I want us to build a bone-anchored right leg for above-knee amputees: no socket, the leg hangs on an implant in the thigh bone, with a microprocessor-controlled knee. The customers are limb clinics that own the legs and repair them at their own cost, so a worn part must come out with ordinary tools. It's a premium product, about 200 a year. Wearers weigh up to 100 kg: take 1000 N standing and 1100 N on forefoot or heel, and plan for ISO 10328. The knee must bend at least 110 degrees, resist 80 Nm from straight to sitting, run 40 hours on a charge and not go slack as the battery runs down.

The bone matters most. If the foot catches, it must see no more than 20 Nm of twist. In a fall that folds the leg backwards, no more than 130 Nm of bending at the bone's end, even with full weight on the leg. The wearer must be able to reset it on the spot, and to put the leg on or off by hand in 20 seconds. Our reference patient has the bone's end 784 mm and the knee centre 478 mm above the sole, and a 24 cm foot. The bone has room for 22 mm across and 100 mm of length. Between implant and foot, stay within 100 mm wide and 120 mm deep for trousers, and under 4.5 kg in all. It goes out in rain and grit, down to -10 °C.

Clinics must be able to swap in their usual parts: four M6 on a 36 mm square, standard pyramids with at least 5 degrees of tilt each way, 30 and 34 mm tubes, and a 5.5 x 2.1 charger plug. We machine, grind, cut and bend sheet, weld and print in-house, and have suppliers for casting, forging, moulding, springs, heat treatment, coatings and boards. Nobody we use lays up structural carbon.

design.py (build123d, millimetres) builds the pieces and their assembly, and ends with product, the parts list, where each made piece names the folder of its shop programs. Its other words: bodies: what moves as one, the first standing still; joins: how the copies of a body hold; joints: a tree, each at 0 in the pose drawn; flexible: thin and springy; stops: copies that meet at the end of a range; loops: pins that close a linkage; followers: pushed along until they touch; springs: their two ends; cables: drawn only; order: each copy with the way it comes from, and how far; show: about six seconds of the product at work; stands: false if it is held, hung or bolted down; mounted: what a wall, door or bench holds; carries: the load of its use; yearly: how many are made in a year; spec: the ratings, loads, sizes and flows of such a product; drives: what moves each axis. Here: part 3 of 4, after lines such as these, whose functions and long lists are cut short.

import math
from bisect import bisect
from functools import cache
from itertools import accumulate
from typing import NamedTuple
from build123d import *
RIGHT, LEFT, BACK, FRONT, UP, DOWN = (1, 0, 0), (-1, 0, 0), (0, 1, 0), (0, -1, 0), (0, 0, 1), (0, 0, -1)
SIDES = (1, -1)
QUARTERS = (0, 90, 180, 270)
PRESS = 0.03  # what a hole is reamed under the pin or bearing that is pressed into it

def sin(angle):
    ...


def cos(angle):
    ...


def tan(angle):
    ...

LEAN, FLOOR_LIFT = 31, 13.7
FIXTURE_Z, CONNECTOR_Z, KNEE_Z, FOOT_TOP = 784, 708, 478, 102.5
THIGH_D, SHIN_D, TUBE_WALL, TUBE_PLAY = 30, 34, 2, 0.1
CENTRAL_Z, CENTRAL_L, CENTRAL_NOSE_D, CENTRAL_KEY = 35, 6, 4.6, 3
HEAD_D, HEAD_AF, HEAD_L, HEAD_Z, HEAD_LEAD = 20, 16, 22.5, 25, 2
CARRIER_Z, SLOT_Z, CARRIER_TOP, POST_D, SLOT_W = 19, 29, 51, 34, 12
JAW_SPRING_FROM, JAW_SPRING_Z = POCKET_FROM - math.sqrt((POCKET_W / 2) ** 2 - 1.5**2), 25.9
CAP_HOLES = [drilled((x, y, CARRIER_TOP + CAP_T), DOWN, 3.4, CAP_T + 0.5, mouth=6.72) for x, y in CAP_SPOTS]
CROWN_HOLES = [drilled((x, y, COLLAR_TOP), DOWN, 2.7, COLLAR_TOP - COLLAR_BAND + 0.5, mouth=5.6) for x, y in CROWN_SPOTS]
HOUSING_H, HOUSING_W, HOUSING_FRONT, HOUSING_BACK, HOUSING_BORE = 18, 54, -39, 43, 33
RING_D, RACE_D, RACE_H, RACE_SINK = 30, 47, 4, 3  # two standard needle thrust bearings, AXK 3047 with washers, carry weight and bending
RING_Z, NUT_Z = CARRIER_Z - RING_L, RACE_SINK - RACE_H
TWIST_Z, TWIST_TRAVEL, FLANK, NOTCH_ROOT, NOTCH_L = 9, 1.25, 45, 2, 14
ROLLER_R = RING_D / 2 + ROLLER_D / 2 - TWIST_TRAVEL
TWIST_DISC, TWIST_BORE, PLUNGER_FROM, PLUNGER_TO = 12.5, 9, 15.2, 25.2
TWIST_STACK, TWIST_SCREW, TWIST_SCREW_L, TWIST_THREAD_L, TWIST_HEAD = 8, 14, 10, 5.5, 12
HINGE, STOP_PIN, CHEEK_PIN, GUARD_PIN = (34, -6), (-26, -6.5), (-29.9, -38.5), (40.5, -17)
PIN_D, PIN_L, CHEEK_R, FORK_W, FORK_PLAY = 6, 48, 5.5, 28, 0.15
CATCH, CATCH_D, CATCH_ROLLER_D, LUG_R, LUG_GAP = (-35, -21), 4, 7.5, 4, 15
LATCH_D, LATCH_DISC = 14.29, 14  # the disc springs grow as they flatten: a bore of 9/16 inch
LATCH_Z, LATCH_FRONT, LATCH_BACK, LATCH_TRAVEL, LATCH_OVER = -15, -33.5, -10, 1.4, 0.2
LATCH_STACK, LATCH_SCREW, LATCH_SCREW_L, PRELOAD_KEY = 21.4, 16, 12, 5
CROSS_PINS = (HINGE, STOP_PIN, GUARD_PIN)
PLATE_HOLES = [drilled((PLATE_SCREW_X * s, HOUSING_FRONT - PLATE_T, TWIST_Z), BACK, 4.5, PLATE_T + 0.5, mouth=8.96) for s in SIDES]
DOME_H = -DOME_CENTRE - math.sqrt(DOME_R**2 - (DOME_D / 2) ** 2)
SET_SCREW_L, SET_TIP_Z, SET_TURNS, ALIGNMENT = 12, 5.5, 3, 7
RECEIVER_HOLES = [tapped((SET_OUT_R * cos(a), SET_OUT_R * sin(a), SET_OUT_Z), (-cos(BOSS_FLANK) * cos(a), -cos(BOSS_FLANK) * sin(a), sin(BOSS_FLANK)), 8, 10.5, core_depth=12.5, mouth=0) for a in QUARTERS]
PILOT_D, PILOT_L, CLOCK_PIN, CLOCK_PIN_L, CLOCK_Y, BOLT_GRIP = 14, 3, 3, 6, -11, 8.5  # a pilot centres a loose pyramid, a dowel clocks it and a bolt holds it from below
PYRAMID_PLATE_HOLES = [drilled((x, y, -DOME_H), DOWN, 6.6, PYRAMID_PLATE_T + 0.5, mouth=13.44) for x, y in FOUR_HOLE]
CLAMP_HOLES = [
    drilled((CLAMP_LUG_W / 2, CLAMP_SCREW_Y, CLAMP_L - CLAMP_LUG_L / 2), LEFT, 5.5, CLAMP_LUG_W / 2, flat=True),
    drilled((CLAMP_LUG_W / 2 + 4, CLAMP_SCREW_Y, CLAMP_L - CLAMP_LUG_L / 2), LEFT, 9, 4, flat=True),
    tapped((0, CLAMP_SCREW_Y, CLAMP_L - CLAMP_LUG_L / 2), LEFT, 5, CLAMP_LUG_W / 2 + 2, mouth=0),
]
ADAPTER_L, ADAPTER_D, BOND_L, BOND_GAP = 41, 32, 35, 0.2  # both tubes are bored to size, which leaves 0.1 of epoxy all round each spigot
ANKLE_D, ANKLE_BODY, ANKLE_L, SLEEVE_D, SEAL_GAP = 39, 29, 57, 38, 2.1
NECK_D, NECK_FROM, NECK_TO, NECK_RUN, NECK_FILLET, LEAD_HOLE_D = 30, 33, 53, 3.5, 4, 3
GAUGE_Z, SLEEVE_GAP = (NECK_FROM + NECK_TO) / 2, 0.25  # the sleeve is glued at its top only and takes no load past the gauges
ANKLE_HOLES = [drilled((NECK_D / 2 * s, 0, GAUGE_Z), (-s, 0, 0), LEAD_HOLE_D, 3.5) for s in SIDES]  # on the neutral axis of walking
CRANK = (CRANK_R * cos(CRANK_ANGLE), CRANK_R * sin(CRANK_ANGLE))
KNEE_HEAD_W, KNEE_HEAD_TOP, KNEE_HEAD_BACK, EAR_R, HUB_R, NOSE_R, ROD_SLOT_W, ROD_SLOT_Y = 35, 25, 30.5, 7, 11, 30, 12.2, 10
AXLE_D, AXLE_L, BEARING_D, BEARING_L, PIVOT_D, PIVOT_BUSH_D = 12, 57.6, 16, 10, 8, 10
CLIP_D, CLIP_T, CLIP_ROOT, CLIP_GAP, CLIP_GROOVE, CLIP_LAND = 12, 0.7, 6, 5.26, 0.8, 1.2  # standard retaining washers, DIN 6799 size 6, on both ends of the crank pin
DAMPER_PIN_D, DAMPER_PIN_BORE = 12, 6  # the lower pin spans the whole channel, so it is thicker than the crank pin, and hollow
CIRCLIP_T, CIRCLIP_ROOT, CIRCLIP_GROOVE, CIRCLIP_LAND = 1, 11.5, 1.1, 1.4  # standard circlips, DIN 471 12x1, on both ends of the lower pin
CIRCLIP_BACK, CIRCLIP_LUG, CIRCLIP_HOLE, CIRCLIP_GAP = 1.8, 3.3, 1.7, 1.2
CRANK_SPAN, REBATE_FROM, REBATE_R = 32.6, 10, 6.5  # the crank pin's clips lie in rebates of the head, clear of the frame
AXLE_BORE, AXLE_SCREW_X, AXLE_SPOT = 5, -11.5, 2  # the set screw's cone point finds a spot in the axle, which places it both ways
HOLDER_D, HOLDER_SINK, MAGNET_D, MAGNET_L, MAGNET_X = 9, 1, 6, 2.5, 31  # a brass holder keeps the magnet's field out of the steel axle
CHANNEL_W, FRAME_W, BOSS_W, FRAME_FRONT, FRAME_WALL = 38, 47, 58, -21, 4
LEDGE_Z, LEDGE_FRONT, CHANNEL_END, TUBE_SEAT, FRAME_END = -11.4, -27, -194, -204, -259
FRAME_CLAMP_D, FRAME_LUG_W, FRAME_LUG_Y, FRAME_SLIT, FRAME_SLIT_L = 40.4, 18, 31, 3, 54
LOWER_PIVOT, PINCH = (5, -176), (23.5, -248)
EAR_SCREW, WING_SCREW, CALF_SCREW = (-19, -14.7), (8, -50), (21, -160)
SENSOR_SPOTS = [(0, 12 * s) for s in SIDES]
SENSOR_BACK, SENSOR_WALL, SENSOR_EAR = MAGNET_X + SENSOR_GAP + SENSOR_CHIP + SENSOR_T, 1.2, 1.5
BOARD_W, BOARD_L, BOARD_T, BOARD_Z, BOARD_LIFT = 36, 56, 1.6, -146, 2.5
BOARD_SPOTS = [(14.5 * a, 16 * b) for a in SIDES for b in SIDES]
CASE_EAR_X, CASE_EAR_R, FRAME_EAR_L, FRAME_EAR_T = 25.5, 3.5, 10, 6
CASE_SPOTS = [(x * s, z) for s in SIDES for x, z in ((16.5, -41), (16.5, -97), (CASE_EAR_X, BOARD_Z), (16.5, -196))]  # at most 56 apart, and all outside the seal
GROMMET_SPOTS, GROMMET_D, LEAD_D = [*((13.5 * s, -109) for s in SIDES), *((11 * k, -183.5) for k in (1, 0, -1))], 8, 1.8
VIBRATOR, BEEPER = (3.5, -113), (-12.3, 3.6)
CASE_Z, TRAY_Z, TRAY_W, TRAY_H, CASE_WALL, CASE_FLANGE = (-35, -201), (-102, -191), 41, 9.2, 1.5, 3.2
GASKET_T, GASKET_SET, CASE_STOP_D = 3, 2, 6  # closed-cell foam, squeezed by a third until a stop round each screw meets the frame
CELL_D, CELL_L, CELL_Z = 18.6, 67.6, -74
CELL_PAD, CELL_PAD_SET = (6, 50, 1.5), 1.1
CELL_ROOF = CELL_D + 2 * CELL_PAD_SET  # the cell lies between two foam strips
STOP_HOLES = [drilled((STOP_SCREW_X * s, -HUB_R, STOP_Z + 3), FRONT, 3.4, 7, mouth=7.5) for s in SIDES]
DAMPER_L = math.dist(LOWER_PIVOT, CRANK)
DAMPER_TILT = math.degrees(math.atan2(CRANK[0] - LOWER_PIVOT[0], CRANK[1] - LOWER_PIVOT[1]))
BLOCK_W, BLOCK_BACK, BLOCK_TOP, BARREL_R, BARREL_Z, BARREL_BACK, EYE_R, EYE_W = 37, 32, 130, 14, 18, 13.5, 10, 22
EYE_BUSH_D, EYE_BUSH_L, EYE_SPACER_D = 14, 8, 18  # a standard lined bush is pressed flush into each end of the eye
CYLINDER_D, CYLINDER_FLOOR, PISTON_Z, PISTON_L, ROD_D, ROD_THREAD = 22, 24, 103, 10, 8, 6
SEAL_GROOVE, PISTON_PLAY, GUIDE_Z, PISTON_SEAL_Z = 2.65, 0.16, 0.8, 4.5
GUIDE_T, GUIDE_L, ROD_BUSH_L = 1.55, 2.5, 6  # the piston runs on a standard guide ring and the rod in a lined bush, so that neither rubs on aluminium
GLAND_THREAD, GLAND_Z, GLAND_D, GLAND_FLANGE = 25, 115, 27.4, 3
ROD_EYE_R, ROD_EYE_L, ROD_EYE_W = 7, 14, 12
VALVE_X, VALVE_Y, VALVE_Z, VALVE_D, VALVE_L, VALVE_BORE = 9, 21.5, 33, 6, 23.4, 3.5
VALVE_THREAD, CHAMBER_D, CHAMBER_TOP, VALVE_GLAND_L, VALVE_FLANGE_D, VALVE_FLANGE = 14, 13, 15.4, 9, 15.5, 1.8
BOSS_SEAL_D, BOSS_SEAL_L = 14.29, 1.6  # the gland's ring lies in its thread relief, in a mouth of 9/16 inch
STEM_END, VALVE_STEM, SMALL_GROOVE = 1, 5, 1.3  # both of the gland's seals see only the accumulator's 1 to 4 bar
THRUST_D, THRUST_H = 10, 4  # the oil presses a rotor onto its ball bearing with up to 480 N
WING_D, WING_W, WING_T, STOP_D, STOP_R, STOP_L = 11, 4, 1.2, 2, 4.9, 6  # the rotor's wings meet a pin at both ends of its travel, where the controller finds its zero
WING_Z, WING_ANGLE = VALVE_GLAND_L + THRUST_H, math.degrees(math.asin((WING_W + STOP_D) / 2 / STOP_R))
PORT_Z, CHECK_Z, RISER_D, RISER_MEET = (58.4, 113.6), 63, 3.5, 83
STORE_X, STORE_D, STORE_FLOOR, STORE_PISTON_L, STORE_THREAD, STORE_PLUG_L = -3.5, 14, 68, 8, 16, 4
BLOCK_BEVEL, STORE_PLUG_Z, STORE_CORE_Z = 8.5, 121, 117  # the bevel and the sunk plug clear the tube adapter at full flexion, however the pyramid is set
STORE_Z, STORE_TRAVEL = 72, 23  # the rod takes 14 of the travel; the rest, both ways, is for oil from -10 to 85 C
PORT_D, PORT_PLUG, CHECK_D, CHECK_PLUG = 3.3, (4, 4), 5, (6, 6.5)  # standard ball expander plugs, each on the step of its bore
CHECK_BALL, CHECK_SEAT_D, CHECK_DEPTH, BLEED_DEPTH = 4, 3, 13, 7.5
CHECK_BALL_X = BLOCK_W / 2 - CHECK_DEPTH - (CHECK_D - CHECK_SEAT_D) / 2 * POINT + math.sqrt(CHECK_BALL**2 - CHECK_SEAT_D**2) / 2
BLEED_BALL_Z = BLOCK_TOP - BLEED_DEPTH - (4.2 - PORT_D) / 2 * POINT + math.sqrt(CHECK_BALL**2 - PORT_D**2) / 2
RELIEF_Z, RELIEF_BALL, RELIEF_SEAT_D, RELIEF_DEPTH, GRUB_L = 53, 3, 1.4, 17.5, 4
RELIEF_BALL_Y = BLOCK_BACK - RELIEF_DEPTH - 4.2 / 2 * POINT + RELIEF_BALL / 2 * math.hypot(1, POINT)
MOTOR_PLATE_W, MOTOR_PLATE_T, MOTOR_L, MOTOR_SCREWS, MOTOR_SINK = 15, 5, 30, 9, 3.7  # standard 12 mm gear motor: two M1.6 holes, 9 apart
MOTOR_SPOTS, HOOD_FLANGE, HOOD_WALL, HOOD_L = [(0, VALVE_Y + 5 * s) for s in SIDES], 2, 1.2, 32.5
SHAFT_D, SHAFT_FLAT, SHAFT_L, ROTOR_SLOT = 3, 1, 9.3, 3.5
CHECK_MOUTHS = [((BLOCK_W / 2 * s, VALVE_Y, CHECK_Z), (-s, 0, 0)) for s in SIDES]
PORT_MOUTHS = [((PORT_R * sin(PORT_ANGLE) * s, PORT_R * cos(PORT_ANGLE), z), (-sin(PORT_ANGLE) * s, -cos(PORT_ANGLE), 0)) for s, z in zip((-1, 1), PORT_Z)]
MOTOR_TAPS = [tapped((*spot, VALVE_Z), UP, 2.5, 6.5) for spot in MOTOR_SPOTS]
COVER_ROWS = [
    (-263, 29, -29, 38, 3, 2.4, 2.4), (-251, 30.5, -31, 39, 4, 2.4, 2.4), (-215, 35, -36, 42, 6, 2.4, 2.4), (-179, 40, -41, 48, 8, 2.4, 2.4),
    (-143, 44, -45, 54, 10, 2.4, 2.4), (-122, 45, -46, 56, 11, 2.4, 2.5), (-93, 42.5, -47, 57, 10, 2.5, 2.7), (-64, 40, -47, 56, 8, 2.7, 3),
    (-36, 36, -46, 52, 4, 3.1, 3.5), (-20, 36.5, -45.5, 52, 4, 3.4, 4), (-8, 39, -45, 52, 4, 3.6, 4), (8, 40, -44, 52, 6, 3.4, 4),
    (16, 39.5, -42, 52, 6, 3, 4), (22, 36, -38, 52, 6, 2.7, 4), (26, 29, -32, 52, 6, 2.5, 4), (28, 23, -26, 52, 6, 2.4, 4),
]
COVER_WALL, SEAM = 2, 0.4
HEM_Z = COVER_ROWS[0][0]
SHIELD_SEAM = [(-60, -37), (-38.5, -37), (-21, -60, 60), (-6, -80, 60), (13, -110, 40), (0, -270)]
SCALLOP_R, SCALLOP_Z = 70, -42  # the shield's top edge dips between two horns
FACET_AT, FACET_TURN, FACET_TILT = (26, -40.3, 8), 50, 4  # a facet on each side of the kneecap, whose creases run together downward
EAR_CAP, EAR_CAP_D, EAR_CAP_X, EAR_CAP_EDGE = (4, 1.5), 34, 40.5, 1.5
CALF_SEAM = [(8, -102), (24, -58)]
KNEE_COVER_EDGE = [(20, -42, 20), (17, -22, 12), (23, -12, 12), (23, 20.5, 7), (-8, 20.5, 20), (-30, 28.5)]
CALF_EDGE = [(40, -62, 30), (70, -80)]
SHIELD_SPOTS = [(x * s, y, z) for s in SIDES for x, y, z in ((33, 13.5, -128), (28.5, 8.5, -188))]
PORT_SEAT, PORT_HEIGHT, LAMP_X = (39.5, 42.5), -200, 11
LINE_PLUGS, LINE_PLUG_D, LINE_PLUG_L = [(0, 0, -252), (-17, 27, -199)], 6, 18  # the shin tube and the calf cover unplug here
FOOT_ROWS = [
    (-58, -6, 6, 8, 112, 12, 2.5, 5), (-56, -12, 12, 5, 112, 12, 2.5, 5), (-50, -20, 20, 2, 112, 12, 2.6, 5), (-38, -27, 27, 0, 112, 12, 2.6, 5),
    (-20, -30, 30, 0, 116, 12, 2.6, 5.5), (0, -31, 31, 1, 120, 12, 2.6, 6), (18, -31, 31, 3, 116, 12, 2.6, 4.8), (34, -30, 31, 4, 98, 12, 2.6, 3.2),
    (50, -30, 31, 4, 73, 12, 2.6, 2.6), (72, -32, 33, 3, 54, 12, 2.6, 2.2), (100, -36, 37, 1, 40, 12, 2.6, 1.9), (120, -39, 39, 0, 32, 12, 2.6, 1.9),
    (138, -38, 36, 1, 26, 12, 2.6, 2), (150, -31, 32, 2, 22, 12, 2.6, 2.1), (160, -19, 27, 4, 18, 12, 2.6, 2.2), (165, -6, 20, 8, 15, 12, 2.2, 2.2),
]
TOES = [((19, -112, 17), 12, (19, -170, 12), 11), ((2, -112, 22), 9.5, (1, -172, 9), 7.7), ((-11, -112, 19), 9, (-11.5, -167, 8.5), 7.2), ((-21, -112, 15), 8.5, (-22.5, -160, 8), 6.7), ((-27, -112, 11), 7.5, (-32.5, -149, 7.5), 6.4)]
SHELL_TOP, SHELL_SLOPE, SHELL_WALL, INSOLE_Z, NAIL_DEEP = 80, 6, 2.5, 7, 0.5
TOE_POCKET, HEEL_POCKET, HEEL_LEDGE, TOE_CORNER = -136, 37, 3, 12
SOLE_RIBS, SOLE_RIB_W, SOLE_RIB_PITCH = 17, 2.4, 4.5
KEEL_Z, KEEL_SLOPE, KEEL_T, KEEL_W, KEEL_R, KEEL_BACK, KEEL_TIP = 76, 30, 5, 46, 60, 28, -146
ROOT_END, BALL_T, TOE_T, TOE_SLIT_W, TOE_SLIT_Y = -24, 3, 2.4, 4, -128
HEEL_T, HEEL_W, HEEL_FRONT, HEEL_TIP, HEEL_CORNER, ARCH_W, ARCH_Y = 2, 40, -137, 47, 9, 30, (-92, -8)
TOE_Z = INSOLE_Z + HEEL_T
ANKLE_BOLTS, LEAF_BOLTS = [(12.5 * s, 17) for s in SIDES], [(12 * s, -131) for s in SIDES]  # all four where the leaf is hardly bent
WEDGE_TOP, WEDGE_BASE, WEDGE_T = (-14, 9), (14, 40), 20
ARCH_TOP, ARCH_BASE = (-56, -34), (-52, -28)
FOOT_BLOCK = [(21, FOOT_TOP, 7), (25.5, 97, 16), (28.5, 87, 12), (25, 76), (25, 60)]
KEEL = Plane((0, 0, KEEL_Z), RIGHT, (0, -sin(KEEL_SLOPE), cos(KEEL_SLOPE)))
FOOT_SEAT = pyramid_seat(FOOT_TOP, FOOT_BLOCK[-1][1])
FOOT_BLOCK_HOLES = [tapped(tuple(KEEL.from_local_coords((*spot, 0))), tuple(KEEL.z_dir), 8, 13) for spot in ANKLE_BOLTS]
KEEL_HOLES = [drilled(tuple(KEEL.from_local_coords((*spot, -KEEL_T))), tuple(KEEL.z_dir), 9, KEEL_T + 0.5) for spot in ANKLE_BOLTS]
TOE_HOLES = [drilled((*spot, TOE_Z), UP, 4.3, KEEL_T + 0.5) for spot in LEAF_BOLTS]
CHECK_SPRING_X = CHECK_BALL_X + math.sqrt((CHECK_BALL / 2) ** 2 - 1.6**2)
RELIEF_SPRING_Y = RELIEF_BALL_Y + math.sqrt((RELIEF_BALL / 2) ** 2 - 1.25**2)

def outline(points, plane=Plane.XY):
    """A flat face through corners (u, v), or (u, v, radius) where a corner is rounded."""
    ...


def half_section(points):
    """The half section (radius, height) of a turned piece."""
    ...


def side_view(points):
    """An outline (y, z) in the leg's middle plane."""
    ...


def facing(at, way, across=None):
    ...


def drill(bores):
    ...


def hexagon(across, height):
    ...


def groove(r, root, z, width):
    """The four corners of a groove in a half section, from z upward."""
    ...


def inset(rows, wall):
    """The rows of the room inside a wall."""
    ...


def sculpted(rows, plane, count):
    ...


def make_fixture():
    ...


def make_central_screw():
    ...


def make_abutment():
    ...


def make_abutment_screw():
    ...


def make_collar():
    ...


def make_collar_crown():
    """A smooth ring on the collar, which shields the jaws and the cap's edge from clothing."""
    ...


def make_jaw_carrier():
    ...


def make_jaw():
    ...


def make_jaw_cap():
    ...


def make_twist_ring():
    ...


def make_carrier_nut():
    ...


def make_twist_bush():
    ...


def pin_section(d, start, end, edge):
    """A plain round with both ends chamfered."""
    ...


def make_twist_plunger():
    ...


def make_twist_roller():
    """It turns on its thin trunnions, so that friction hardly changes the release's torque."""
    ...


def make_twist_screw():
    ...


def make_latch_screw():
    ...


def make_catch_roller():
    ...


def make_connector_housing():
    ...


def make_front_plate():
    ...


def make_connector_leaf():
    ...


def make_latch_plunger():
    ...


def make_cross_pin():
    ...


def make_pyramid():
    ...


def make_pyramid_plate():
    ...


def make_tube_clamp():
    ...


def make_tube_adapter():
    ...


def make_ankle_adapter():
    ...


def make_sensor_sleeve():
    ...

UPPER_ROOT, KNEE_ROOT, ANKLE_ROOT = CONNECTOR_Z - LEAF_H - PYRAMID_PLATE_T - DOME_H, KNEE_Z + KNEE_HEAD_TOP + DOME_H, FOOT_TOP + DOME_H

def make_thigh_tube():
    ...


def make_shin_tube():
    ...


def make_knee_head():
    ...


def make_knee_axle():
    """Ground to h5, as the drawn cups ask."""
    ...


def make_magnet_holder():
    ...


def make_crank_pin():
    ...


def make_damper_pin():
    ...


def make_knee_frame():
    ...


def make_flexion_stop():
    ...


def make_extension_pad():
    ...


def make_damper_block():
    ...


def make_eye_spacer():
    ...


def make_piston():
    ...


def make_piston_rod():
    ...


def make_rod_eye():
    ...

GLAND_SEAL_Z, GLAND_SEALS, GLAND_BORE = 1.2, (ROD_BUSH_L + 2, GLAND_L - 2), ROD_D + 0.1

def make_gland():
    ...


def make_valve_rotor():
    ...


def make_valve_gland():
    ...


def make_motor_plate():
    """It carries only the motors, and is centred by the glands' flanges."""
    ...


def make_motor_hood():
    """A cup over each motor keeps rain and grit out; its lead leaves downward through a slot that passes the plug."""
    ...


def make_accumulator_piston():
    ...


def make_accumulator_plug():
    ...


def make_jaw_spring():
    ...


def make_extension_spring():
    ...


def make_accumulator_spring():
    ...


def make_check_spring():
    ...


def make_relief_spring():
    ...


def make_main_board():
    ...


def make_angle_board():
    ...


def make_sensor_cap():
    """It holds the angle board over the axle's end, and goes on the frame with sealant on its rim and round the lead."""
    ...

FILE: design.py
def case_plan(z, width, radius, less=0):
    """A rounded rectangle (x, height) on the frame's front."""
    w, top, bottom = width / 2 - less, z[0] - less, z[1] + less
    return outline([(w, top, radius), (-w, top, radius), (-w, bottom, radius), (w, bottom, radius)])


def case_room(wall):
    """The tray over the board and the hump over the cell, grown by wall."""
    r, roof = CELL_D / 2 + 0.2 + wall, CELL_ROOF - GASKET_SET + wall
    with BuildPart() as room:
        extrude(case_plan(TRAY_Z, TRAY_W, 2 + wall, CASE_WALL - wall), TRAY_H - CASE_WALL + wall)
        fillet(room.edges().group_by(Axis.Z)[-1], 1.5 + wall)
        extrude(outline([(r, 0), (r, roof, 6 + wall), (-r, roof, 6 + wall), (-r, 0)], Plane.XZ.offset(-CELL_Z)), CELL_L / 2 + 0.8 + wall, both=True)
    return room.part


def make_board_case():
    outside, inside = case_room(CASE_WALL), case_room(0)
    with BuildPart() as case:
        with BuildSketch():
            add(case_plan(CASE_Z, FRAME_W - 1, 6))
            with Locations((0, BOARD_Z)):
                SlotCenterToCenter(2 * CASE_EAR_X, 2 * CASE_EAR_R)
        extrude(amount=CASE_FLANGE)
        with BuildSketch():
            with Locations(*CASE_SPOTS):
                Circle(CASE_STOP_D / 2)
        extrude(amount=-GASKET_SET)
        add(outside)
        add(inside, mode=Mode.SUBTRACT)
        with Locations(*CASE_SPOTS):
            Cylinder(1.7, 10, mode=Mode.SUBTRACT)
        with Locations((BEEPER[0], BOARD_Z + BEEPER[1], TRAY_H)):
            Cylinder(2, 3 * CASE_WALL, mode=Mode.SUBTRACT)
    return case.part


def make_case_gasket():
    with BuildPart() as gasket:
        with BuildSketch():
            add(case_plan(CASE_Z, FRAME_W - 1, 6))
            add(case_plan(TRAY_Z, TRAY_W, 2, CASE_WALL), mode=Mode.SUBTRACT)
            with Locations((0, CELL_Z)):
                RectangleRounded(CELL_D + 1, CELL_L + 1.6, 1, mode=Mode.SUBTRACT)
            with Locations(*CASE_SPOTS):
                Circle(CASE_STOP_D / 2 + 0.2, mode=Mode.SUBTRACT)
        extrude(amount=GASKET_T)
    return gasket.part


# ---- Knee covers
@cache
def knee_skin(wall=0):
    rows = [(z, -w, w, *rest) for z, w, *rest in COVER_ROWS]
    if wall:
        rows = inset(rows, wall)
        rows = [(HEM_Z + wall, *rows[0][1:]), *rows[1:-1], (rows[-1][0] + 0.5, *rows[-1][1:])]
    return sculpted(rows, Plane.XY, 36)


def shield_zone(gap=0):
    points = [(y + gap, z + gap, *r) for y, z, *r in SHIELD_SEAM]
    with BuildPart() as zone:
        extrude(side_view([*points, (-60, points[-1][1])]), 60, both=True)
        add(post((0, 0, SCALLOP_Z + SCALLOP_R), FRONT, 2 * (SCALLOP_R - gap), 70), mode=Mode.SUBTRACT)
    return zone.part


def faceted(body, wall=0):
    for s in SIDES:
        out = Vector(s * sin(FACET_TURN), -cos(FACET_TURN), -tan(FACET_TILT))
        body = body.split(Plane((s * FACET_AT[0], *FACET_AT[1:]), z_dir=out).offset(-wall), Keep.BOTTOM)
    return body


def knee_cover_zone(gap=0):
    seam = [(y + gap, z - gap) for y, z in CALF_SEAM]
    return side_view([(-60, seam[0][1]), *seam, *KNEE_COVER_EDGE, (-60, KNEE_COVER_EDGE[-1][1])])


def post(at, way, d, length):
    return Solid.make_cylinder(d / 2, length, Plane(at, z_dir=way))


def side_screws():
    """Where the covers' screws bear on the frame: knee cover, calf cover."""
    return [(w / 2 * s, *spot) for s in SIDES for w, spot in ((BOSS_W, EAR_SCREW), (FRAME_W, WING_SCREW))], [(FRAME_W / 2 * s, *CALF_SCREW) for s in SIDES]


def cover_wall(posts):
    return knee_skin() - knee_skin(COVER_WALL).cut(*posts)


def sink_side_screws(spots):
    for x, y, z in spots:
        out = (math.copysign(1, x), 0, 0)
        add([post((x, y, z), out, 3.4, 30), post((x + 2 * out[0], y, z), out, 6.2, 30)], mode=Mode.SUBTRACT)


def make_knee_cover():
    spots, r = side_screws()[0], EAR_CAP_D / 2
    outside, inside = faceted(knee_skin()), faceted(knee_skin(COVER_WALL), COVER_WALL).cut(*[post(p, (p[0], 0, 0), 9, 30) for p in spots])
    ears, shield = turned([(0, -EAR_CAP_X), (r, -EAR_CAP_X, EAR_CAP_EDGE), (r, EAR_CAP_X, EAR_CAP_EDGE), (0, EAR_CAP_X)]), shield_zone(SEAM)
    with BuildPart() as cover:
        add([outside, across(0, *EAR_CAP) * ears])
        add([inside, shield], mode=Mode.SUBTRACT)
        extrude(knee_cover_zone(), 60, both=True, mode=Mode.INTERSECT)
        sink_side_screws(spots)
    return cover.part


def make_shin_shield():
    zone = shield_zone()
    with BuildPart() as shield:
        add(cover_wall([post(p, FRONT, 7, 60) for p in SHIELD_SPOTS]))
        add(zone, mode=Mode.INTERSECT)
        for p in SHIELD_SPOTS:
            add(post(p, FRONT, 6, 6))
            add(post(p, FRONT, 2.3, 12), mode=Mode.SUBTRACT)
        add(post((0, 0, HEM_Z - 1), UP, SHIN_D + 0.8, 6), mode=Mode.SUBTRACT)
    return shield.part


def make_calf_cover():
    spots, shield = side_screws()[1], shield_zone(SEAM)
    pad = Solid.make_box(2 * LAMP_X + 10, 12, 18, Plane((-LAMP_X - 5, PORT_SEAT[0], PORT_HEIGHT - 9)))
    with BuildPart() as cover:
        add(cover_wall([pad, *(post(p, (p[0], 0, 0), 9, 30) for p in spots), *(post((x, 0, z), BACK, 9, 70) for x, _, z in SHIELD_SPOTS)]))
        extrude(side_view([(-10, -280), (70, -280), *CALF_EDGE[::-1], CALF_SEAM[1], (-10, CALF_SEAM[1][1])]), 60, both=True, mode=Mode.INTERSECT)
        add(shield, mode=Mode.SUBTRACT)
        extrude(knee_cover_zone(SEAM), 60, both=True, mode=Mode.SUBTRACT)
        sink_side_screws(spots)
        for x, y, z in SHIELD_SPOTS:
            add([post((x, y, z), FRONT, 6.5, 6), post((x, y, z), BACK, 3.3, 3), post((x, y + 2, z), BACK, 6.2, 60)], mode=Mode.SUBTRACT)
        add([post((0, 30, PORT_HEIGHT), BACK, 8.2, 20), post((0, PORT_SEAT[1], PORT_HEIGHT), BACK, 12, 10)], mode=Mode.SUBTRACT)
        add([post((LAMP_X * s, 30, PORT_HEIGHT), BACK, 3.2, 20) for s in SIDES], mode=Mode.SUBTRACT)
        add(post((0, *PINCH), RIGHT, 6, 40), mode=Mode.SUBTRACT)  # for the pinch screw's key
        add(post((0, 0, HEM_Z - 1), UP, SHIN_D + 0.8, 6), mode=Mode.SUBTRACT)
    return cover.part


# ---- Foot
def foot_block_section():
    return half_section([(0, FOOT_TOP), *FOOT_BLOCK, (0, FOOT_BLOCK[-1][1])])


def make_foot_block():
    with BuildPart() as block:
        revolve(foot_block_section(), Axis.Z)
        split(bisect_by=KEEL, keep=Keep.TOP)
        drill(FOOT_SEAT + FOOT_BLOCK_HOLES)
    return block.part


def on_keel(along, below=0):
    """The point (y, z) at a distance along the keel's top face and below it."""
    return tuple(KEEL.from_local_coords((0, along, -below)))[1:]


def keel_corner(sloping, flat):
    """Where, along the keel, its slope would meet the flat under the toes, on faces that far above the underside of each."""
    return (TOE_Z + flat - KEEL_Z + (KEEL_T - sloping) * cos(KEEL_SLOPE)) / sin(KEEL_SLOPE)


def keel_curve():
    """Where the curve starts along the keel, and the length of the flat after it."""
    corner, lead = keel_corner(KEEL_T, KEEL_T), KEEL_R * tan(KEEL_SLOPE / 2)
    return corner + lead, on_keel(corner)[0] - lead - KEEL_TIP


def make_forefoot_leaf():
    with BuildPart() as leaf:
        extrude(side_view([
            on_keel(KEEL_BACK), on_keel(ROOT_END), (*on_keel(keel_corner(BALL_T, TOE_T), KEEL_T - BALL_T), KEEL_R), (KEEL_TIP, TOE_Z + TOE_T), (KEEL_TIP, TOE_Z),
            (*on_keel(keel_corner(0, 0), KEEL_T), KEEL_R + KEEL_T), on_keel(KEEL_BACK, KEEL_T),
        ]), KEEL_W / 2, both=True)
        fillet(leaf.edges().filter_by(Axis.Z).group_by(Axis.Y)[0], TOE_CORNER)
        fillet(leaf.edges().filter_by(Axis((0, 0, 0), KEEL.z_dir)).group_by(Axis.Y)[-1], TOE_CORNER)
        with BuildSketch(Plane.XY.offset(TOE_Z)):
            with Locations((0, KEEL_TIP)):
                SlotOverall(2 * (TOE_SLIT_Y - KEEL_TIP), TOE_SLIT_W, rotation=90)
        extrude(amount=KEEL_T, mode=Mode.SUBTRACT)
        drill(KEEL_HOLES + TOE_HOLES)
    return leaf.part


def heel_plan():
    """The heel leaf from above, narrow under the arch."""
    w, run = HEEL_W / 2, HEEL_W - ARCH_W
    right = [(w, HEEL_FRONT, 5), (w, ARCH_Y[0] - run, 15), (ARCH_W / 2, ARCH_Y[0], 15), (ARCH_W / 2, ARCH_Y[1], 15), (w, ARCH_Y[1] + run, 15), (w, HEEL_TIP, HEEL_CORNER)]
    return outline([*right, *[(-x, *rest) for x, *rest in reversed(right)]])


def make_heel_leaf():
    with BuildPart() as leaf:
        with BuildSketch():
            add(heel_plan())
            with Locations(*LEAF_BOLTS):
                Circle(TOE_HOLES[0].d / 2, mode=Mode.SUBTRACT)
        extrude(amount=HEEL_T)
    return leaf.part


def rubber_block(base, top):
    roof = lambda y: KEEL_Z - KEEL_T / cos(KEEL_SLOPE) + y * tan(KEEL_SLOPE)
    with BuildPart() as block:
        extrude(outline([*[(y, TOE_Z) for y in base], *[(y, roof(y)) for y in top[::-1]]]), WEDGE_T)
    return block.part


def make_heel_wedge():
    """The pair takes the heel strike, at 1 MPa."""
    return rubber_block(WEDGE_BASE, WEDGE_TOP)


def make_arch_pad():
    """It props the base spring against the keel, so that the mid-foot bears the wearer on a stair's edge."""
    return rubber_block(ARCH_BASE, ARCH_TOP)


def toe(root, root_r, tip, tip_r):
    way = Vector(tip) - Vector(root)
    lean = math.degrees(math.asin((root_r - tip_r) / way.length))
    end = way.length + tip_r
    form = half_section([(0, 0), (root_r / cos(lean), 0), (tip_r * (1 - sin(lean)) / cos(lean), end, tip_r), (0, end)])
    return facing(root, way) * Solid.revolve(form, 360, Axis.Z)


def nail(root, root_r, tip, tip_r):
    """What is taken off the top of a toe for its nail."""
    w, front, back = 0.62 * tip_r, tip[1] - 0.68 * tip_r, tip[1] + 0.62 * tip_r
    plan = outline([(tip[0] - w, front, w / 2), (tip[0] + w, front, w / 2), (tip[0] + w, back, 0.8 * w), (tip[0] - w, back, 0.8 * w)], Plane.XY.offset(tip[2]))
    return Solid.extrude(plan, (0, 0, 2 * tip_r)) - toe(root, root_r - NAIL_DEEP, tip, tip_r - NAIL_DEEP)


def leaf_pocket(width, start, tip, corner, depth):
    """The room for the end of a leaf."""
    plan = outline([(width / 2, start), (width / 2, tip, corner), (-width / 2, tip, corner), (-width / 2, start)], Plane.XY.offset(INSOLE_Z))
    return Solid.extrude(plan, (0, 0, depth))


def shell_rim():
    return Plane((0, 0, SHELL_TOP), RIGHT, (0, sin(SHELL_SLOPE), cos(SHELL_SLOPE)))


@cache
def foot_skin():
    with BuildPart() as skin:
        add(sculpted(FOOT_ROWS, Plane.XZ, 40))
        for sizes in TOES:
            add(toe(*sizes))
        for sizes in TOES:
            add(nail(*sizes), mode=Mode.SUBTRACT)
        split(bisect_by=shell_rim(), keep=Keep.BOTTOM)
    return skin.part


@cache
def foot_room():
    """The walls are even: the toes are cored, and ribs carry the base spring over the sole. A ledge at each end locks the keel in."""
    rows = inset(FOOT_ROWS[1:-2], SHELL_WALL)
    edge, ledge = HEEL_TIP - HEEL_LEDGE - 1, TOE_Z + HEEL_LEDGE
    cores = [toe(root, r, tip, r) for root, _, tip, tip_r in TOES for r in [tip_r - SHELL_WALL - NAIL_DEEP]]
    with BuildPart() as room:
        add(sculpted([(rows[0][0] + 1, *rows[0][1:]), *rows[1:]], Plane.XZ, 36))
        extrude(side_view([(TOE_POCKET, 0), (HEEL_POCKET, 0), (HEEL_POCKET, TOE_Z), (edge, TOE_Z), (edge, ledge), (70, ledge), (70, 130), (TOE_POCKET, 130)]), 50, both=True, mode=Mode.INTERSECT)
        with BuildSketch():
            with GridLocations(SOLE_RIB_PITCH, 0, SOLE_RIBS, 1):
                Rectangle(SOLE_RIB_W, -2 * KEEL_TIP)
        extrude(amount=INSOLE_Z, mode=Mode.SUBTRACT)
        add([*cores, leaf_pocket(KEEL_W, TOE_POCKET + 20, KEEL_TIP, TOE_CORNER, HEEL_T + TOE_T)])
        extrude(Pos(0, 0, INSOLE_Z) * heel_plan(), HEEL_T)
        with BuildSketch(Plane.XY.offset(INSOLE_Z)):
            with Locations(*LEAF_BOLTS):
                Circle(4.5)
        extrude(amount=-2.4)
    return room.part


def make_foot_shell():
    skin, room = foot_skin(), foot_room()
    with BuildPart() as shell:
        add(skin)
        add(room, mode=Mode.SUBTRACT)
    return shell.part


# ---- Bought parts
def ring(outer, inner, length):
    with BuildPart() as part:
        with BuildSketch():
            Circle(outer / 2)
            Circle(inner / 2, mode=Mode.SUBTRACT)
        extrude(amount=length)
    return part.part


def dowel(d, length, edge=None):
    edge = edge or d / 10
    with BuildPart() as pin:
        revolve(pin_section(d, 0, length, edge), Axis.Z)
    return pin.part


def screw(kind, d, length, point=None):
    r, tip = d / 2, point or min(0.12 * d, 0.6)
    key = {1.6: 1.5, 2: 1.5, 2.5: 2, 3: 2.5, 4: 3, 5: 4, 6: 5, 8: 6}.get(d, 2)
    small_key = {2.5: 1.5, 3: 2, 4: 2.5, 5: 3, 6: 4, 8: 5}.get(d)
    if kind == "cap":
        head = {1.6: 1.5, 2.5: 2.25, 5: 4.25, 8: 6.5}[d]
        form, top, deep = [(r, 0), (head, 0), (head, 0.9 * d), (head - 0.1 * d, d)], d, 0.55 * d
    elif kind == "button":
        head, top, key = {3: 2.85, 4: 3.8, 8: 7}[d], 0.55 * d, small_key
        form, deep = [(r, 0), (head, 0), (head, 0.08 * d), (0.75 * head, 0.42 * d, d / 2), (0.42 * head, top)], 0.33 * d
    elif kind == "sunk":
        form, top, deep, key = [(r, -0.62 * d), (1.12 * d, 0)], 0, 0.44 * d, small_key
    elif kind == "set":
        form, top, deep, key = [(r, 0)], 0, 0.39 * min(length, 12), d / 2
    else:
        form, top, deep = [(r, 0), (0.95 * d, 0), (0.95 * d, 0.48 * d), (0.62 * d, 0.83 * d)], 0.83 * d, 0.45 * d
    with BuildPart() as part:
        revolve(half_section([(0, -length), (r - tip, -length), (r, tip - length), *form, (0, top)]), Axis.Z)
        extrude(hexagon(key, top), -deep, mode=Mode.SUBTRACT)
    return part.part


def nut(d, across, height, collar=0):
    with BuildPart() as part:
        extrude(hexagon(across, 0), height)
        Cylinder(0.46 * across, height + collar, align=(Align.CENTER, Align.CENTER, Align.MIN))
        Cylinder(d / 2, 40, mode=Mode.SUBTRACT)
    return part.part


def o_ring(bore, cord):
    with BuildPart() as part:
        Torus((bore + cord) / 2, cord / 2)
    return part.part


def pin_clip():
    with BuildPart() as clip:
        with BuildSketch():
            Circle(CLIP_D / 2)
            Circle(CLIP_ROOT / 2, mode=Mode.SUBTRACT)
            Rectangle(CLIP_D, CLIP_GAP, align=(Align.MIN, Align.CENTER), mode=Mode.SUBTRACT)
        extrude(amount=CLIP_T)
    return clip.part


def circlip():
    """It tapers from its back toward the two lugs, which lie along +x."""
    r, lug = CIRCLIP_ROOT / 2, CIRCLIP_LUG / 2
    lugs = [(r + lug, (lug + CIRCLIP_GAP / 2) * s) for s in SIDES]
    with BuildPart() as clip:
        with BuildSketch():
            with Locations((-CIRCLIP_BACK / 4, 0)):
                Circle(r + 0.75 * CIRCLIP_BACK)
            with Locations(*lugs):
                Circle(lug)
                Circle(CIRCLIP_HOLE / 2, mode=Mode.SUBTRACT)
            Circle(r, mode=Mode.SUBTRACT)
            Rectangle(CIRCLIP_ROOT, CIRCLIP_GAP + 0.2, align=(Align.MIN, Align.CENTER), mode=Mode.SUBTRACT)
        extrude(amount=CIRCLIP_T)
    return clip.part


def guide_ring():
    with BuildPart() as band:
        with BuildSketch():
            Circle(CYLINDER_D / 2 - 0.01)
            Circle(CYLINDER_D / 2 - GUIDE_T, mode=Mode.SUBTRACT)
            Rectangle(CYLINDER_D, 1.5, align=(Align.MIN, Align.CENTER), mode=Mode.SUBTRACT)
        extrude(amount=GUIDE_L)
    return band.part


def ball(d):
    with BuildPart() as part:
        Sphere(d / 2)
    return part.part


def disc_stack(outer, inner, count, length):
    """Disc springs, or nested pairs of them, in series at their fitted length."""
    step, a, b = length / count, outer / 2 - 0.05, inner / 2
    with BuildPart() as stack:
        outside = [(a - 0.3 * (k % 2), k * step) for k in range(count + 1)]
        inside = [(b + 0.3 * (1 - k % 2), k * step) for k in range(count + 1)]
        revolve(half_section([*outside, *inside[::-1]]), Axis.Z)
    return stack.part


def gear_motor():
    with BuildPart() as motor:
        with BuildSketch():
            RectangleRounded(10, 12, 1)
        extrude(amount=-9)
        with BuildSketch(Plane.XY.offset(-9)):
            Circle(6)
            Rectangle(10, 12, mode=Mode.INTERSECT)
        extrude(amount=9 - MOTOR_L)
        with BuildSketch():
            Circle(2)
        extrude(amount=0.7)
        with Locations((0, 0, 0.7)):
            Cylinder(1.52, 12, mode=Mode.SUBTRACT)
        with Locations(*[(0, MOTOR_SCREWS / 2 * s, 0) for s in SIDES]):
            Cylinder(0.8, 6, mode=Mode.SUBTRACT)
    return motor.part


def motor_shaft():
    with BuildPart() as shaft:
        revolve(half_section([(0, -5.3), (SHAFT_D / 2, -5.3), (SHAFT_D / 2, SHAFT_L), (0, SHAFT_L)]), Axis.Z)
        with Locations((0, SHAFT_FLAT, 1)):
            Box(SHAFT_D, 1, SHAFT_L, align=(Align.CENTER, Align.MIN, Align.MIN), mode=Mode.SUBTRACT)
    return shaft.part


def cell_pad():
    with BuildPart() as pad:
        Box(*CELL_PAD, align=(Align.CENTER, Align.CENTER, Align.MAX))
    return pad.part


def turned(points):
    with BuildPart() as part:
        revolve(half_section(points), Axis.Z)
    return part.part


def led():
    with BuildPart() as lamp:
        revolve(half_section([(0, 0), (1.9, 0), (1.9, 1), (1.5, 1), (1.5, 5.16, 1.5), (0, 5.16)]), Axis.Z)
        with Locations(*[(1.25 * s, 0, -2) for s in SIDES]):
            Box(0.5, 0.5, 4)
    return lamp.part


def strain_gauge():
    with BuildPart() as gauge:
        revolve(half_section([(NECK_D / 2, -4), (NECK_D / 2 + 0.3, -4), (NECK_D / 2 + 0.3, 4), (NECK_D / 2, 4)]), Axis.Z, 30)
    return gauge.part


# ---- Where the groups stand
POSE = Pos(0, 0, FLOOR_LIFT) * Rot(0, LEAN, 0)
IMPLANT, CONNECTOR, KNEE = (POSE * Pos(0, 0, z) for z in (FIXTURE_Z, CONNECTOR_Z, KNEE_Z))
RECEIVERS = UPPER, LOWER, ANKLE = POSE * Pos(0, 0, UPPER_ROOT) * Rot(0, 180, 0), POSE * Pos(0, 0, KNEE_ROOT), POSE * Pos(0, 0, ANKLE_ROOT)
DAMPER = KNEE * Pos(0, *LOWER_PIVOT) * Rot(-DAMPER_TILT, 0, 0)
SOLE_PLATE = POSE * Location(KEEL)
JAWS = [CONNECTOR * Rot(0, 0, a) for a in QUARTERS]
DETENTS = [CONNECTOR * facing((0, 0, TWIST_Z), way, RIGHT) for way in (FRONT, BACK)]
VALVES = [DAMPER * Pos(-VALVE_X, VALVE_Y, VALVE_Z), DAMPER * Pos(VALVE_X, VALVE_Y, VALVE_Z) * Rot(0, 0, 180)]
CHECKS = [DAMPER * facing((0, VALVE_Y, CHECK_Z), way) for way in (RIGHT, LEFT)]
RELIEF, STORE = DAMPER * facing((0, 0, RELIEF_Z), BACK), DAMPER * Pos(STORE_X, VALVE_Y, 0)
LATCH = CONNECTOR * facing((0, LATCH_BACK, LATCH_Z), BACK)
CASE = KNEE * facing((0, FRAME_FRONT, 0), FRONT, RIGHT)
SENSOR, SENSOR_CAP = KNEE * facing((SENSOR_BACK, 0, 0), LEFT, FRONT), KNEE * facing((BOSS_W / 2, 0, 0), RIGHT, BACK)
CHARGE_PORT = KNEE * facing((0, PORT_SEAT[1], PORT_HEIGHT), BACK, RIGHT)


def seat(bore, sunk=0):
    """Where a screw stands in a hole."""
    return facing(bore.at, -Vector(bore.along)) * Pos(0, 0, -sunk)


def across(x, y, z):
    """Where a pin or ring stands that runs from x toward the inner side."""
    return facing((x, y, z), RIGHT, BACK)


if __name__ == "__main__":
    jaw, jaw_spring, roller, twist_plunger, twist_screw = make_jaw(), make_jaw_spring(), make_twist_roller(), make_twist_plunger(), make_twist_screw()
    cross_pin, pyramid, check_spring, heel_wedge = make_cross_pin(), make_pyramid(), make_check_spring(), make_heel_wedge()
    race, twist_stack = ring(RACE_D, RING_D + 0.05, RACE_H), disc_stack(TWIST_DISC, 6.2, 9, TWIST_STACK)
    cap_screw, plate_screw, pin_screw, adapter_screw = screw("sunk", 3, 8), screw("sunk", 4, 12), screw("sunk", 4, 8), screw("sunk", 6, 14)
    set_screw, pinch_screw, stop_screw = screw("set", 8, SET_SCREW_L), screw("cap", 5, 16), screw("sunk", 3, 12)
    crown_screw = screw("sunk", 2.5, 14)
    pyramid_bolt, clock_pin, clip = screw("cap", 8, 14), dowel(CLOCK_PIN, CLOCK_PIN_L), pin_clip()
    eye_bush, pin_circlip = ring(EYE_BUSH_D + PRESS, DAMPER_PIN_D + 0.02, EYE_BUSH_L), circlip()
    needle_bearing, thrust_washer, pivot_bush = ring(BEARING_D, AXLE_D + 0.03, BEARING_L), ring(24, AXLE_D + 0.2, 1.46), ring(PIVOT_BUSH_D + PRESS, PIVOT_D + 0.02, ROD_EYE_W)
    eye_spacer, lead_sleeve, line_plug = make_eye_spacer(), ring(LEAD_HOLE_D, 1.5, 2), dowel(LINE_PLUG_D, LINE_PLUG_L, 1)
    rod_seal, valve_seal, gland_seal = o_ring(8, 2), o_ring(5, 1), o_ring(12, 1)
    valve_rotor, valve_gland, valve_bearing, valve_stop = make_valve_rotor(), make_valve_gland(), ring(THRUST_D, VALVE_STEM + 0.02, THRUST_H), dowel(STOP_D, STOP_L)
    check_ball, grub_screw = ball(CHECK_BALL), screw("set", 5, GRUB_L)
    check_plug, port_plug = (dowel(d + PRESS, length, 0.1) for d, length in (CHECK_PLUG, PORT_PLUG))
    motor, shaft, motor_screw, motor_plate_screw = gear_motor(), motor_shaft(), screw("cap", 1.6, 3), screw("cap", 2.5, 12)
    spacer, board_screw, case_screw, sensor_screw = ring(5, 2.7, BOARD_LIFT), screw("pan", 2.5, 8), screw("button", 3, 10), screw("pan", 2, 6)
    grommet = turned([(LEAD_D / 2, -FRAME_WALL - 1.2), (4.6, -FRAME_WALL - 1.2), *groove(4.6, GROMMET_D / 2, -FRAME_WALL, FRAME_WALL), (4.6, 1.2), (LEAD_D / 2, 1.2)])
    cell = turned([(0, 0), (8.8, 0), (CELL_D / 2, 0.5), (CELL_D / 2, CELL_L - 1.7), (8.8, CELL_L - 1.2), (3.3, CELL_L - 1.2), (3.3, CELL_L), (0, CELL_L)])
    jack = turned([(0, -13), (3.25, -13), (3.25, -8), (4, -8), (4, 0), (5, 0), (5, 2), (2.85, 2), (2.85, -7), (1, -7), (1, 1), (0, 1)])
    jack_cap = turned([(1.2, -2), (2.87, -2), (2.87, 2), (5.5, 2), (5.5, 3), (0, 3), (0, 1.5), (1.2, 1.5)])
    foam_strip, lamp, cover_screw, shield_screw = cell_pad(), led(), screw("button", 3, 6), screw("pan", 2.9, 9.5)
    gauge, ankle_bolt, leaf_bolt, leaf_nut = strain_gauge(), screw("button", 8, 16), screw("button", 4, 12), nut(4, 7, 3.2, 1.8)

    assembly = Compound(children=[
        IMPLANT * make_fixture(),  # Fixture-1
        IMPLANT * Pos(0, 0, CENTRAL_Z) * make_central_screw(),  # Central screw-1
        CONNECTOR * Pos(0, 0, HEAD_Z) * make_abutment(),  # Abutment-1
        CONNECTOR * Pos(0, 0, HEAD_Z) * make_abutment_screw(),  # Abutment screw-1
        CONNECTOR * make_jaw_carrier(),  # Jaw carrier-1
        CONNECTOR * make_collar(),  # Collar-1
        CONNECTOR * make_collar_crown(),  # Collar crown-1
        *[CONNECTOR * seat(hole) * crown_screw for hole in CROWN_HOLES],  # Crown screw
        *[place * jaw for place in JAWS],  # Jaw
        *[place * across(JAW_SPRING_FROM, 0, JAW_SPRING_Z) * jaw_spring for place in JAWS],  # Jaw spring
        CONNECTOR * make_jaw_cap(),  # Jaw cap-1

        *[CONNECTOR * seat(hole) * cap_screw for hole in CAP_HOLES],  # Cap screw
        CONNECTOR * Pos(0, 0, RING_Z) * make_twist_ring(),  # Twist ring-1
        CONNECTOR * make_carrier_nut(),  # Carrier nut-1
        CONNECTOR * make_connector_housing(),  # Connector housing-1
        CONNECTOR * make_twist_bush(),  # Twist bush-1
        *[CONNECTOR * Pos(0, 0, z) * race for z in (CARRIER_Z - RACE_H, NUT_Z)],  # Twist bearing
        *[place * facing((0, 0, ROLLER_R), FRONT) * roller for place in DETENTS],  # Twist roller
        *[place * Pos(0, 0, PLUNGER_FROM) * twist_plunger for place in DETENTS],  # Twist plunger
        *[place * Pos(0, 0, PLUNGER_TO) * twist_stack for place in DETENTS],  # Twist disc springs
        *[place * Pos(0, 0, PLUNGER_TO + TWIST_STACK) * twist_screw for place in DETENTS],  # Twist screw
        CONNECTOR * across(-FORK_W / 2, *CATCH) * dowel(CATCH_D, FORK_W),  # Catch pin-1
        CONNECTOR * across(0.2 - LUG_GAP / 2, *CATCH) * make_catch_roller(),  # Catch roller-1
        CONNECTOR * make_front_plate(),  # Front plate-1
        *[CONNECTOR * seat(hole) * plate_screw for hole in PLATE_HOLES],  # Plate screw
        CONNECTOR * make_connector_leaf(),  # Connector leaf-1
        *[CONNECTOR * across(0, *spot) * cross_pin for spot in CROSS_PINS],  # Cross pin
        *[CONNECTOR * facing((HOUSING_W / 2 * s, *spot), (s, 0, 0)) * pin_screw for spot in (*CROSS_PINS, CHEEK_PIN) for s in SIDES],  # Pin screw
        CONNECTOR * make_latch_plunger(),  # Latch plunger-1
        LATCH * disc_stack(LATCH_DISC, 7.2, 12, LATCH_STACK),  # Latch disc springs-1
        LATCH * Pos(0, 0, LATCH_STACK) * make_latch_screw(),  # Latch screw-1
        UPPER * make_pyramid_plate(),  # Pyramid plate-1
        *[UPPER * seat(hole) * adapter_screw for hole in PYRAMID_PLATE_HOLES],  # Adapter screw
        UPPER * make_tube_clamp(),  # Tube clamp-1
        *[place * seat(hole) * set_screw for place in RECEIVERS for hole in RECEIVER_HOLES],  # Pyramid screw
        UPPER * seat(CLAMP_HOLES[0]) * pinch_screw,  # Pinch screw-1
        LOWER * Pos(0, 0, ADAPTER_L) * make_thigh_tube(),  # Thigh tube-1
        LOWER * make_tube_adapter(),  # Tube adapter-1
        *[place * pyramid for place in (LOWER, ANKLE)],  # Pyramid
        *[place * facing((0, 0, -DOME_H - BOLT_GRIP), DOWN) * pyramid_bolt for place in (LOWER, ANKLE)],  # Pyramid bolt
        *[place * Pos(0, CLOCK_Y, -DOME_H - CLOCK_PIN_L / 2 - 0.3) * clock_pin for place in (LOWER, ANKLE)],  # Pyramid dowel
        KNEE * make_knee_head(),  # Knee head-1
        KNEE * across(0, 0, 0) * Rot(0, 0, -90) * make_knee_axle(),  # Knee axle-1
        KNEE * facing((AXLE_SCREW_X, AXLE_SPOT - AXLE_D / 2 - 0.75 - 12, 0), FRONT) * screw("set", 6, 12, point=2.25),  # Axle screw-1
        KNEE * across(0, 0, 0) * make_magnet_holder(),  # Magnet holder-1
        KNEE * across(MAGNET_X - MAGNET_L, 0, 0) * dowel(MAGNET_D, MAGNET_L, 0.2),  # Angle magnet-1
        KNEE * across(0, *CRANK) * make_crank_pin(),  # Crank pin-1
        KNEE * make_knee_frame(),  # Knee frame-1
        *[KNEE * facing((CHANNEL_W / 2 * s, 0, 0), (s, 0, 0)) * needle_bearing for s in SIDES],  # Needle bearing
        *[KNEE * facing((KNEE_HEAD_W / 2 * s, 0, 0), (s, 0, 0)) * thrust_washer for s in SIDES],  # Thrust washer
        KNEE * facing((-BOSS_W / 2, 0, 0), LEFT) * turned([(0, 0), (11, 0), (11, 0.3), (0, 0.3)]),  # Bearing cover-1
        KNEE * across(0, *LOWER_PIVOT) * make_damper_pin(),  # Damper pin-1
        *[KNEE * facing(((CRANK_SPAN + CLIP_GROOVE - CLIP_T) / 2 * s, *CRANK), (s, 0, 0), FRONT) * clip for s in SIDES],  # Pin clip
        *[KNEE * facing(((FRAME_W + CIRCLIP_GROOVE - CIRCLIP_T) / 2 * s, *LOWER_PIVOT), (s, 0, 0), FRONT) * pin_circlip for s in SIDES],  # Circlip
        KNEE * make_flexion_stop(),  # Flexion stop-1
        *[KNEE * seat(hole, (hole.mouth - 6.72) / 2) * stop_screw for hole in STOP_HOLES],  # Stop screw
        KNEE * Pos(0, 0, LEDGE_Z) * make_extension_pad(),  # Extension pad-1
        KNEE * facing((FRAME_LUG_W / 2, *PINCH), RIGHT) * pinch_screw,  # Pinch screw-2
        DAMPER * make_damper_block(),  # Damper block-1
        DAMPER * across(-ROD_EYE_W / 2, 0, DAMPER_L) * pivot_bush,  # Pivot bush-1
        *[DAMPER * facing((EYE_W / 2 * s, 0, 0), (-s, 0, 0)) * eye_bush for s in SIDES],  # Eye bush
        *[DAMPER * facing((EYE_W / 2 * s, 0, 0), (s, 0, 0)) * eye_spacer for s in SIDES],  # Eye spacer
        DAMPER * Pos(0, 0, CYLINDER_FLOOR) * make_extension_spring(),  # Extension spring-1
        DAMPER * Pos(0, 0, PISTON_Z) * make_piston(),  # Piston-1
        DAMPER * Pos(0, 0, PISTON_Z + PISTON_L) * make_piston_rod(),  # Piston rod-1
        DAMPER * Pos(0, 0, DAMPER_L) * make_rod_eye(),  # Rod eye-1
        DAMPER * Pos(0, 0, GLAND_Z) * make_gland(),  # Gland-1
        DAMPER * Pos(0, 0, PISTON_Z + PISTON_SEAL_Z + SEAL_GROOVE / 2) * o_ring(18, 2),  # Bore seal-1
        DAMPER * Pos(0, 0, PISTON_Z + GUIDE_Z + (SEAL_GROOVE - GUIDE_L) / 2) * guide_ring(),  # Guide ring-1
        DAMPER * Pos(0, 0, GLAND_Z + GLAND_SEAL_Z + SEAL_GROOVE / 2) * o_ring(19, 2),  # Gland seal-1
        DAMPER * Pos(0, 0, GLAND_Z) * ring(PIVOT_BUSH_D + PRESS, ROD_D + 0.02, ROD_BUSH_L),  # Rod bush-1
        *[DAMPER * Pos(0, 0, GLAND_Z + z + SEAL_GROOVE / 2) * rod_seal for z in GLAND_SEALS],  # Rod seal
        *[place * Pos(0, 0, VALVE_GLAND_L) * valve_bearing for place in VALVES],  # Valve bearing
        *[place * valve_rotor for place in VALVES],  # Valve rotor
        *[place * Pos(-STOP_R, 0, WING_Z + 0.2) * valve_stop for place in VALVES],  # Valve stop
        *[place * valve_gland for place in VALVES],  # Valve gland
        *[place * Pos(0, 0, VALVE_GLAND_L - SMALL_GROOVE / 2) * valve_seal for place in VALVES],  # Valve seal
        *[place * Pos(0, 0, BOSS_SEAL_L / 2) * gland_seal for place in VALVES],  # Valve gland seal
        DAMPER * make_motor_plate(),  # Motor plate-1
        DAMPER * make_motor_hood(),  # Motor hood-1
        *[DAMPER * seat(hole, -MOTOR_PLATE_T - HOOD_FLANGE) * motor_plate_screw for hole in MOTOR_TAPS],  # Motor plate screw
        *[place * Pos(0, 0, -MOTOR_PLATE_T) * motor for place in VALVES],  # Valve motor
        *[place * Pos(0, 0, -MOTOR_PLATE_T) * shaft for place in VALVES],  # Valve motor shaft
        *[place * Pos(0, MOTOR_SCREWS / 2 * s, -MOTOR_SINK) * motor_screw for place in VALVES for s in SIDES],  # Motor screw
        *[place * Pos(0, 0, CHECK_BALL_X) * check_ball for place in CHECKS],  # Check ball
        *[place * Pos(0, 0, CHECK_SPRING_X) * check_spring for place in CHECKS],  # Check spring
        *[DAMPER * facing(*mouth) * check_plug for mouth in CHECK_MOUTHS],  # Check plug
        *[DAMPER * facing(*mouth) * port_plug for mouth in PORT_MOUTHS],  # Port plug
        DAMPER * Pos(VALVE_X, VALVE_Y, BLEED_BALL_Z) * check_ball,  # Bleed ball-1
        DAMPER * Pos(VALVE_X, VALVE_Y, BLEED_BALL_Z + CHECK_BALL / 2 + GRUB_L) * grub_screw,  # Bleed plug-1
        RELIEF * Pos(0, 0, RELIEF_BALL_Y) * ball(RELIEF_BALL),  # Relief ball-1
        RELIEF * Pos(0, 0, RELIEF_SPRING_Y) * make_relief_spring(),  # Relief spring-1
        RELIEF * Pos(0, 0, BLOCK_BACK) * grub_screw,  # Relief screw-1
        STORE * Pos(0, 0, STORE_Z) * make_accumulator_piston(),  # Accumulator piston-1
        STORE * Pos(0, 0, STORE_Z + STORE_PISTON_L / 2) * o_ring(10, 2),  # Accumulator seal-1
        STORE * Pos(0, 0, STORE_Z + STORE_PISTON_L) * make_accumulator_spring(),  # Accumulator spring-1
        STORE * Pos(0, 0, STORE_PLUG_Z) * make_accumulator_plug(),  # Accumulator plug-1
        CASE * Pos(0, BOARD_Z, BOARD_LIFT) * make_main_board(),  # Main board-1
        *[CASE * Pos(x, BOARD_Z + z) * spacer for x, z in BOARD_SPOTS],  # Board spacer
        *[CASE * Pos(x, BOARD_Z + z, BOARD_LIFT + BOARD_T) * board_screw for x, z in BOARD_SPOTS],  # Board screw
        CASE * Pos(*VIBRATOR) * dowel(8, 2, 0.2),  # Vibration motor-1
        CASE * facing((0, CELL_Z - CELL_L / 2, CELL_ROOF / 2), BACK) * cell,  # Cell-1
        *[CASE * Pos(0, CELL_Z, z) * foam_strip for z in (CELL_ROOF, CELL_PAD[2])],  # Cell pad
        *[CASE * Pos(*spot) * grommet for spot in GROMMET_SPOTS],  # Grommet
        CASE * make_case_gasket(),  # Case gasket-1
        CASE * Pos(0, 0, GASKET_SET) * make_board_case(),  # Board case-1
        CASE * Pos(BEEPER[0], BOARD_Z + BEEPER[1], GASKET_SET + TRAY_H) * turned([(0, 0), (4, 0), (4, 0.25), (0, 0.25)]),  # Sound vent-1
        *[CASE * Pos(*spot, GASKET_SET + CASE_FLANGE) * case_screw for spot in CASE_SPOTS],  # Case screw
        SENSOR * make_angle_board(),  # Angle board-1
        SENSOR_CAP * make_sensor_cap(),  # Sensor cap-1
        *[SENSOR_CAP * Pos(*spot, SENSOR_EAR) * sensor_screw for spot in SENSOR_SPOTS],  # Sensor screw
        KNEE * make_knee_cover(),  # Knee cover-1
        KNEE * make_shin_shield(),  # Shin shield-1
        KNEE * make_calf_cover(),  # Calf cover-1
        *[KNEE * facing(p, (p[0], 0, 0)) * Pos(0, 0, 2) * cover_screw for spots in side_screws() for p in spots],  # Cover screw
        *[KNEE * facing(p, BACK) * Pos(0, 0, 2) * shield_screw for p in SHIELD_SPOTS],  # Shield screw
        CHARGE_PORT * jack,  # Charging socket-1
        CHARGE_PORT * jack_cap,  # Socket cap-1
        *[KNEE * facing(spot, DOWN) * line_plug for spot in LINE_PLUGS],  # Line plug
        CHARGE_PORT * Pos(0, 0, PORT_SEAT[0] - PORT_SEAT[1] - 4) * nut(8, 13, 4),  # Socket nut-1
        *[CHARGE_PORT * Pos(LAMP_X * s, 0, PORT_SEAT[0] - PORT_SEAT[1] - 1) * lamp for s in SIDES],  # Lamp
        ANKLE * Pos(0, 0, ANKLE_L) * make_shin_tube(),  # Shin tube-1
        ANKLE * make_ankle_adapter(),  # Ankle adapter-1
        ANKLE * Pos(0, 0, ANKLE_BODY + SEAL_GAP) * make_sensor_sleeve(),  # Sensor sleeve-1
        ANKLE * Pos(0, 0, ANKLE_BODY + SEAL_GAP / 2) * o_ring(33, 2.5),  # Sleeve seal-1
        *[ANKLE * Pos(0, 0, GAUGE_Z) * Rot(0, 0, 90 * s - 15) * gauge for s in SIDES],  # Strain gauge
        *[ANKLE * seat(hole, 2) * lead_sleeve for hole in ANKLE_HOLES],  # Lead sleeve
        POSE * make_foot_block(),  # Foot block-1
        POSE * make_forefoot_leaf(),  # Forefoot leaf-1
        POSE * Pos(0, 0, INSOLE_Z) * make_heel_leaf(),  # Heel leaf-1
        *[POSE * across(x, 0, 0) * heel_wedge for x in (0, -WEDGE_T)],  # Heel wedge
        POSE * across(-WEDGE_T / 2, 0, 0) * make_arch_pad(),  # Arch pad-1
        *[POSE * seat(hole) * ankle_bolt for hole in KEEL_HOLES],  # Ankle bolt
        *[POSE * facing((*spot, INSOLE_Z), DOWN) * leaf_bolt for spot in LEAF_BOLTS],  # Leaf bolt
        *[POSE * Pos(*spot, TOE_Z + TOE_T) * leaf_nut for spot in LEAF_BOLTS],  # Leaf nut
        POSE * make_foot_shell(),  # Foot shell-1
    ])


# ---- Words for the product's description
def at(frame, *point):
    return [round(v, 4) for v in (frame * Pos(*point)).position]


def way(frame, direction):
    return [round(v, 6) for v in (frame * Pos(*direction)).position - frame.position]


def copies(name, count, first=1):
    return [f"{name}-{k}" for k in range(first, first + count)]


def made(name, material, finish, **more):
    return {name: {"folder": name.lower().replace(" ", "_"), "material": material, "finish": finish, **more}}


def thread(male, d, pitch, start, end):
    return {"male": male, "d": d, "pitch": pitch, "from": list(start), "to": list(end)}


def on_axis(male, d, pitch, start, end):
    return thread(male, d, pitch, (0, 0, start), (0, 0, end))


def taps(bores):
    return [thread(False, b.d, b.pitch, b.at, Vector(b.at) + Vector(b.along) * b.depth) for b in bores if b.kind == "tap"]


def put(names, frame=POSE, direction=UP, travel=40, **more):
    return {"put": [names] if isinstance(names, str) else names, "from": way(frame, direction), "travel": travel, **more}


def group(name, first, *steps):
    return {"group": name, "steps": [{"put": [first]}, *steps]}


def receiver_screws(k):
    return [put(f"Pyramid screw-{4 * k + i + 1}", RECEIVERS[k], -Vector(hole.along), 15) for i, hole in enumerate(RECEIVER_HOLES)]


def joint(name, kind, on, moves, frame, point, axis, span=None, **more):
    return {"name": name, "type": kind, "on": on, "moves": moves, "at": at(frame, *point), "axis": way(frame, axis), **({"range": span} if span else {}), **more}
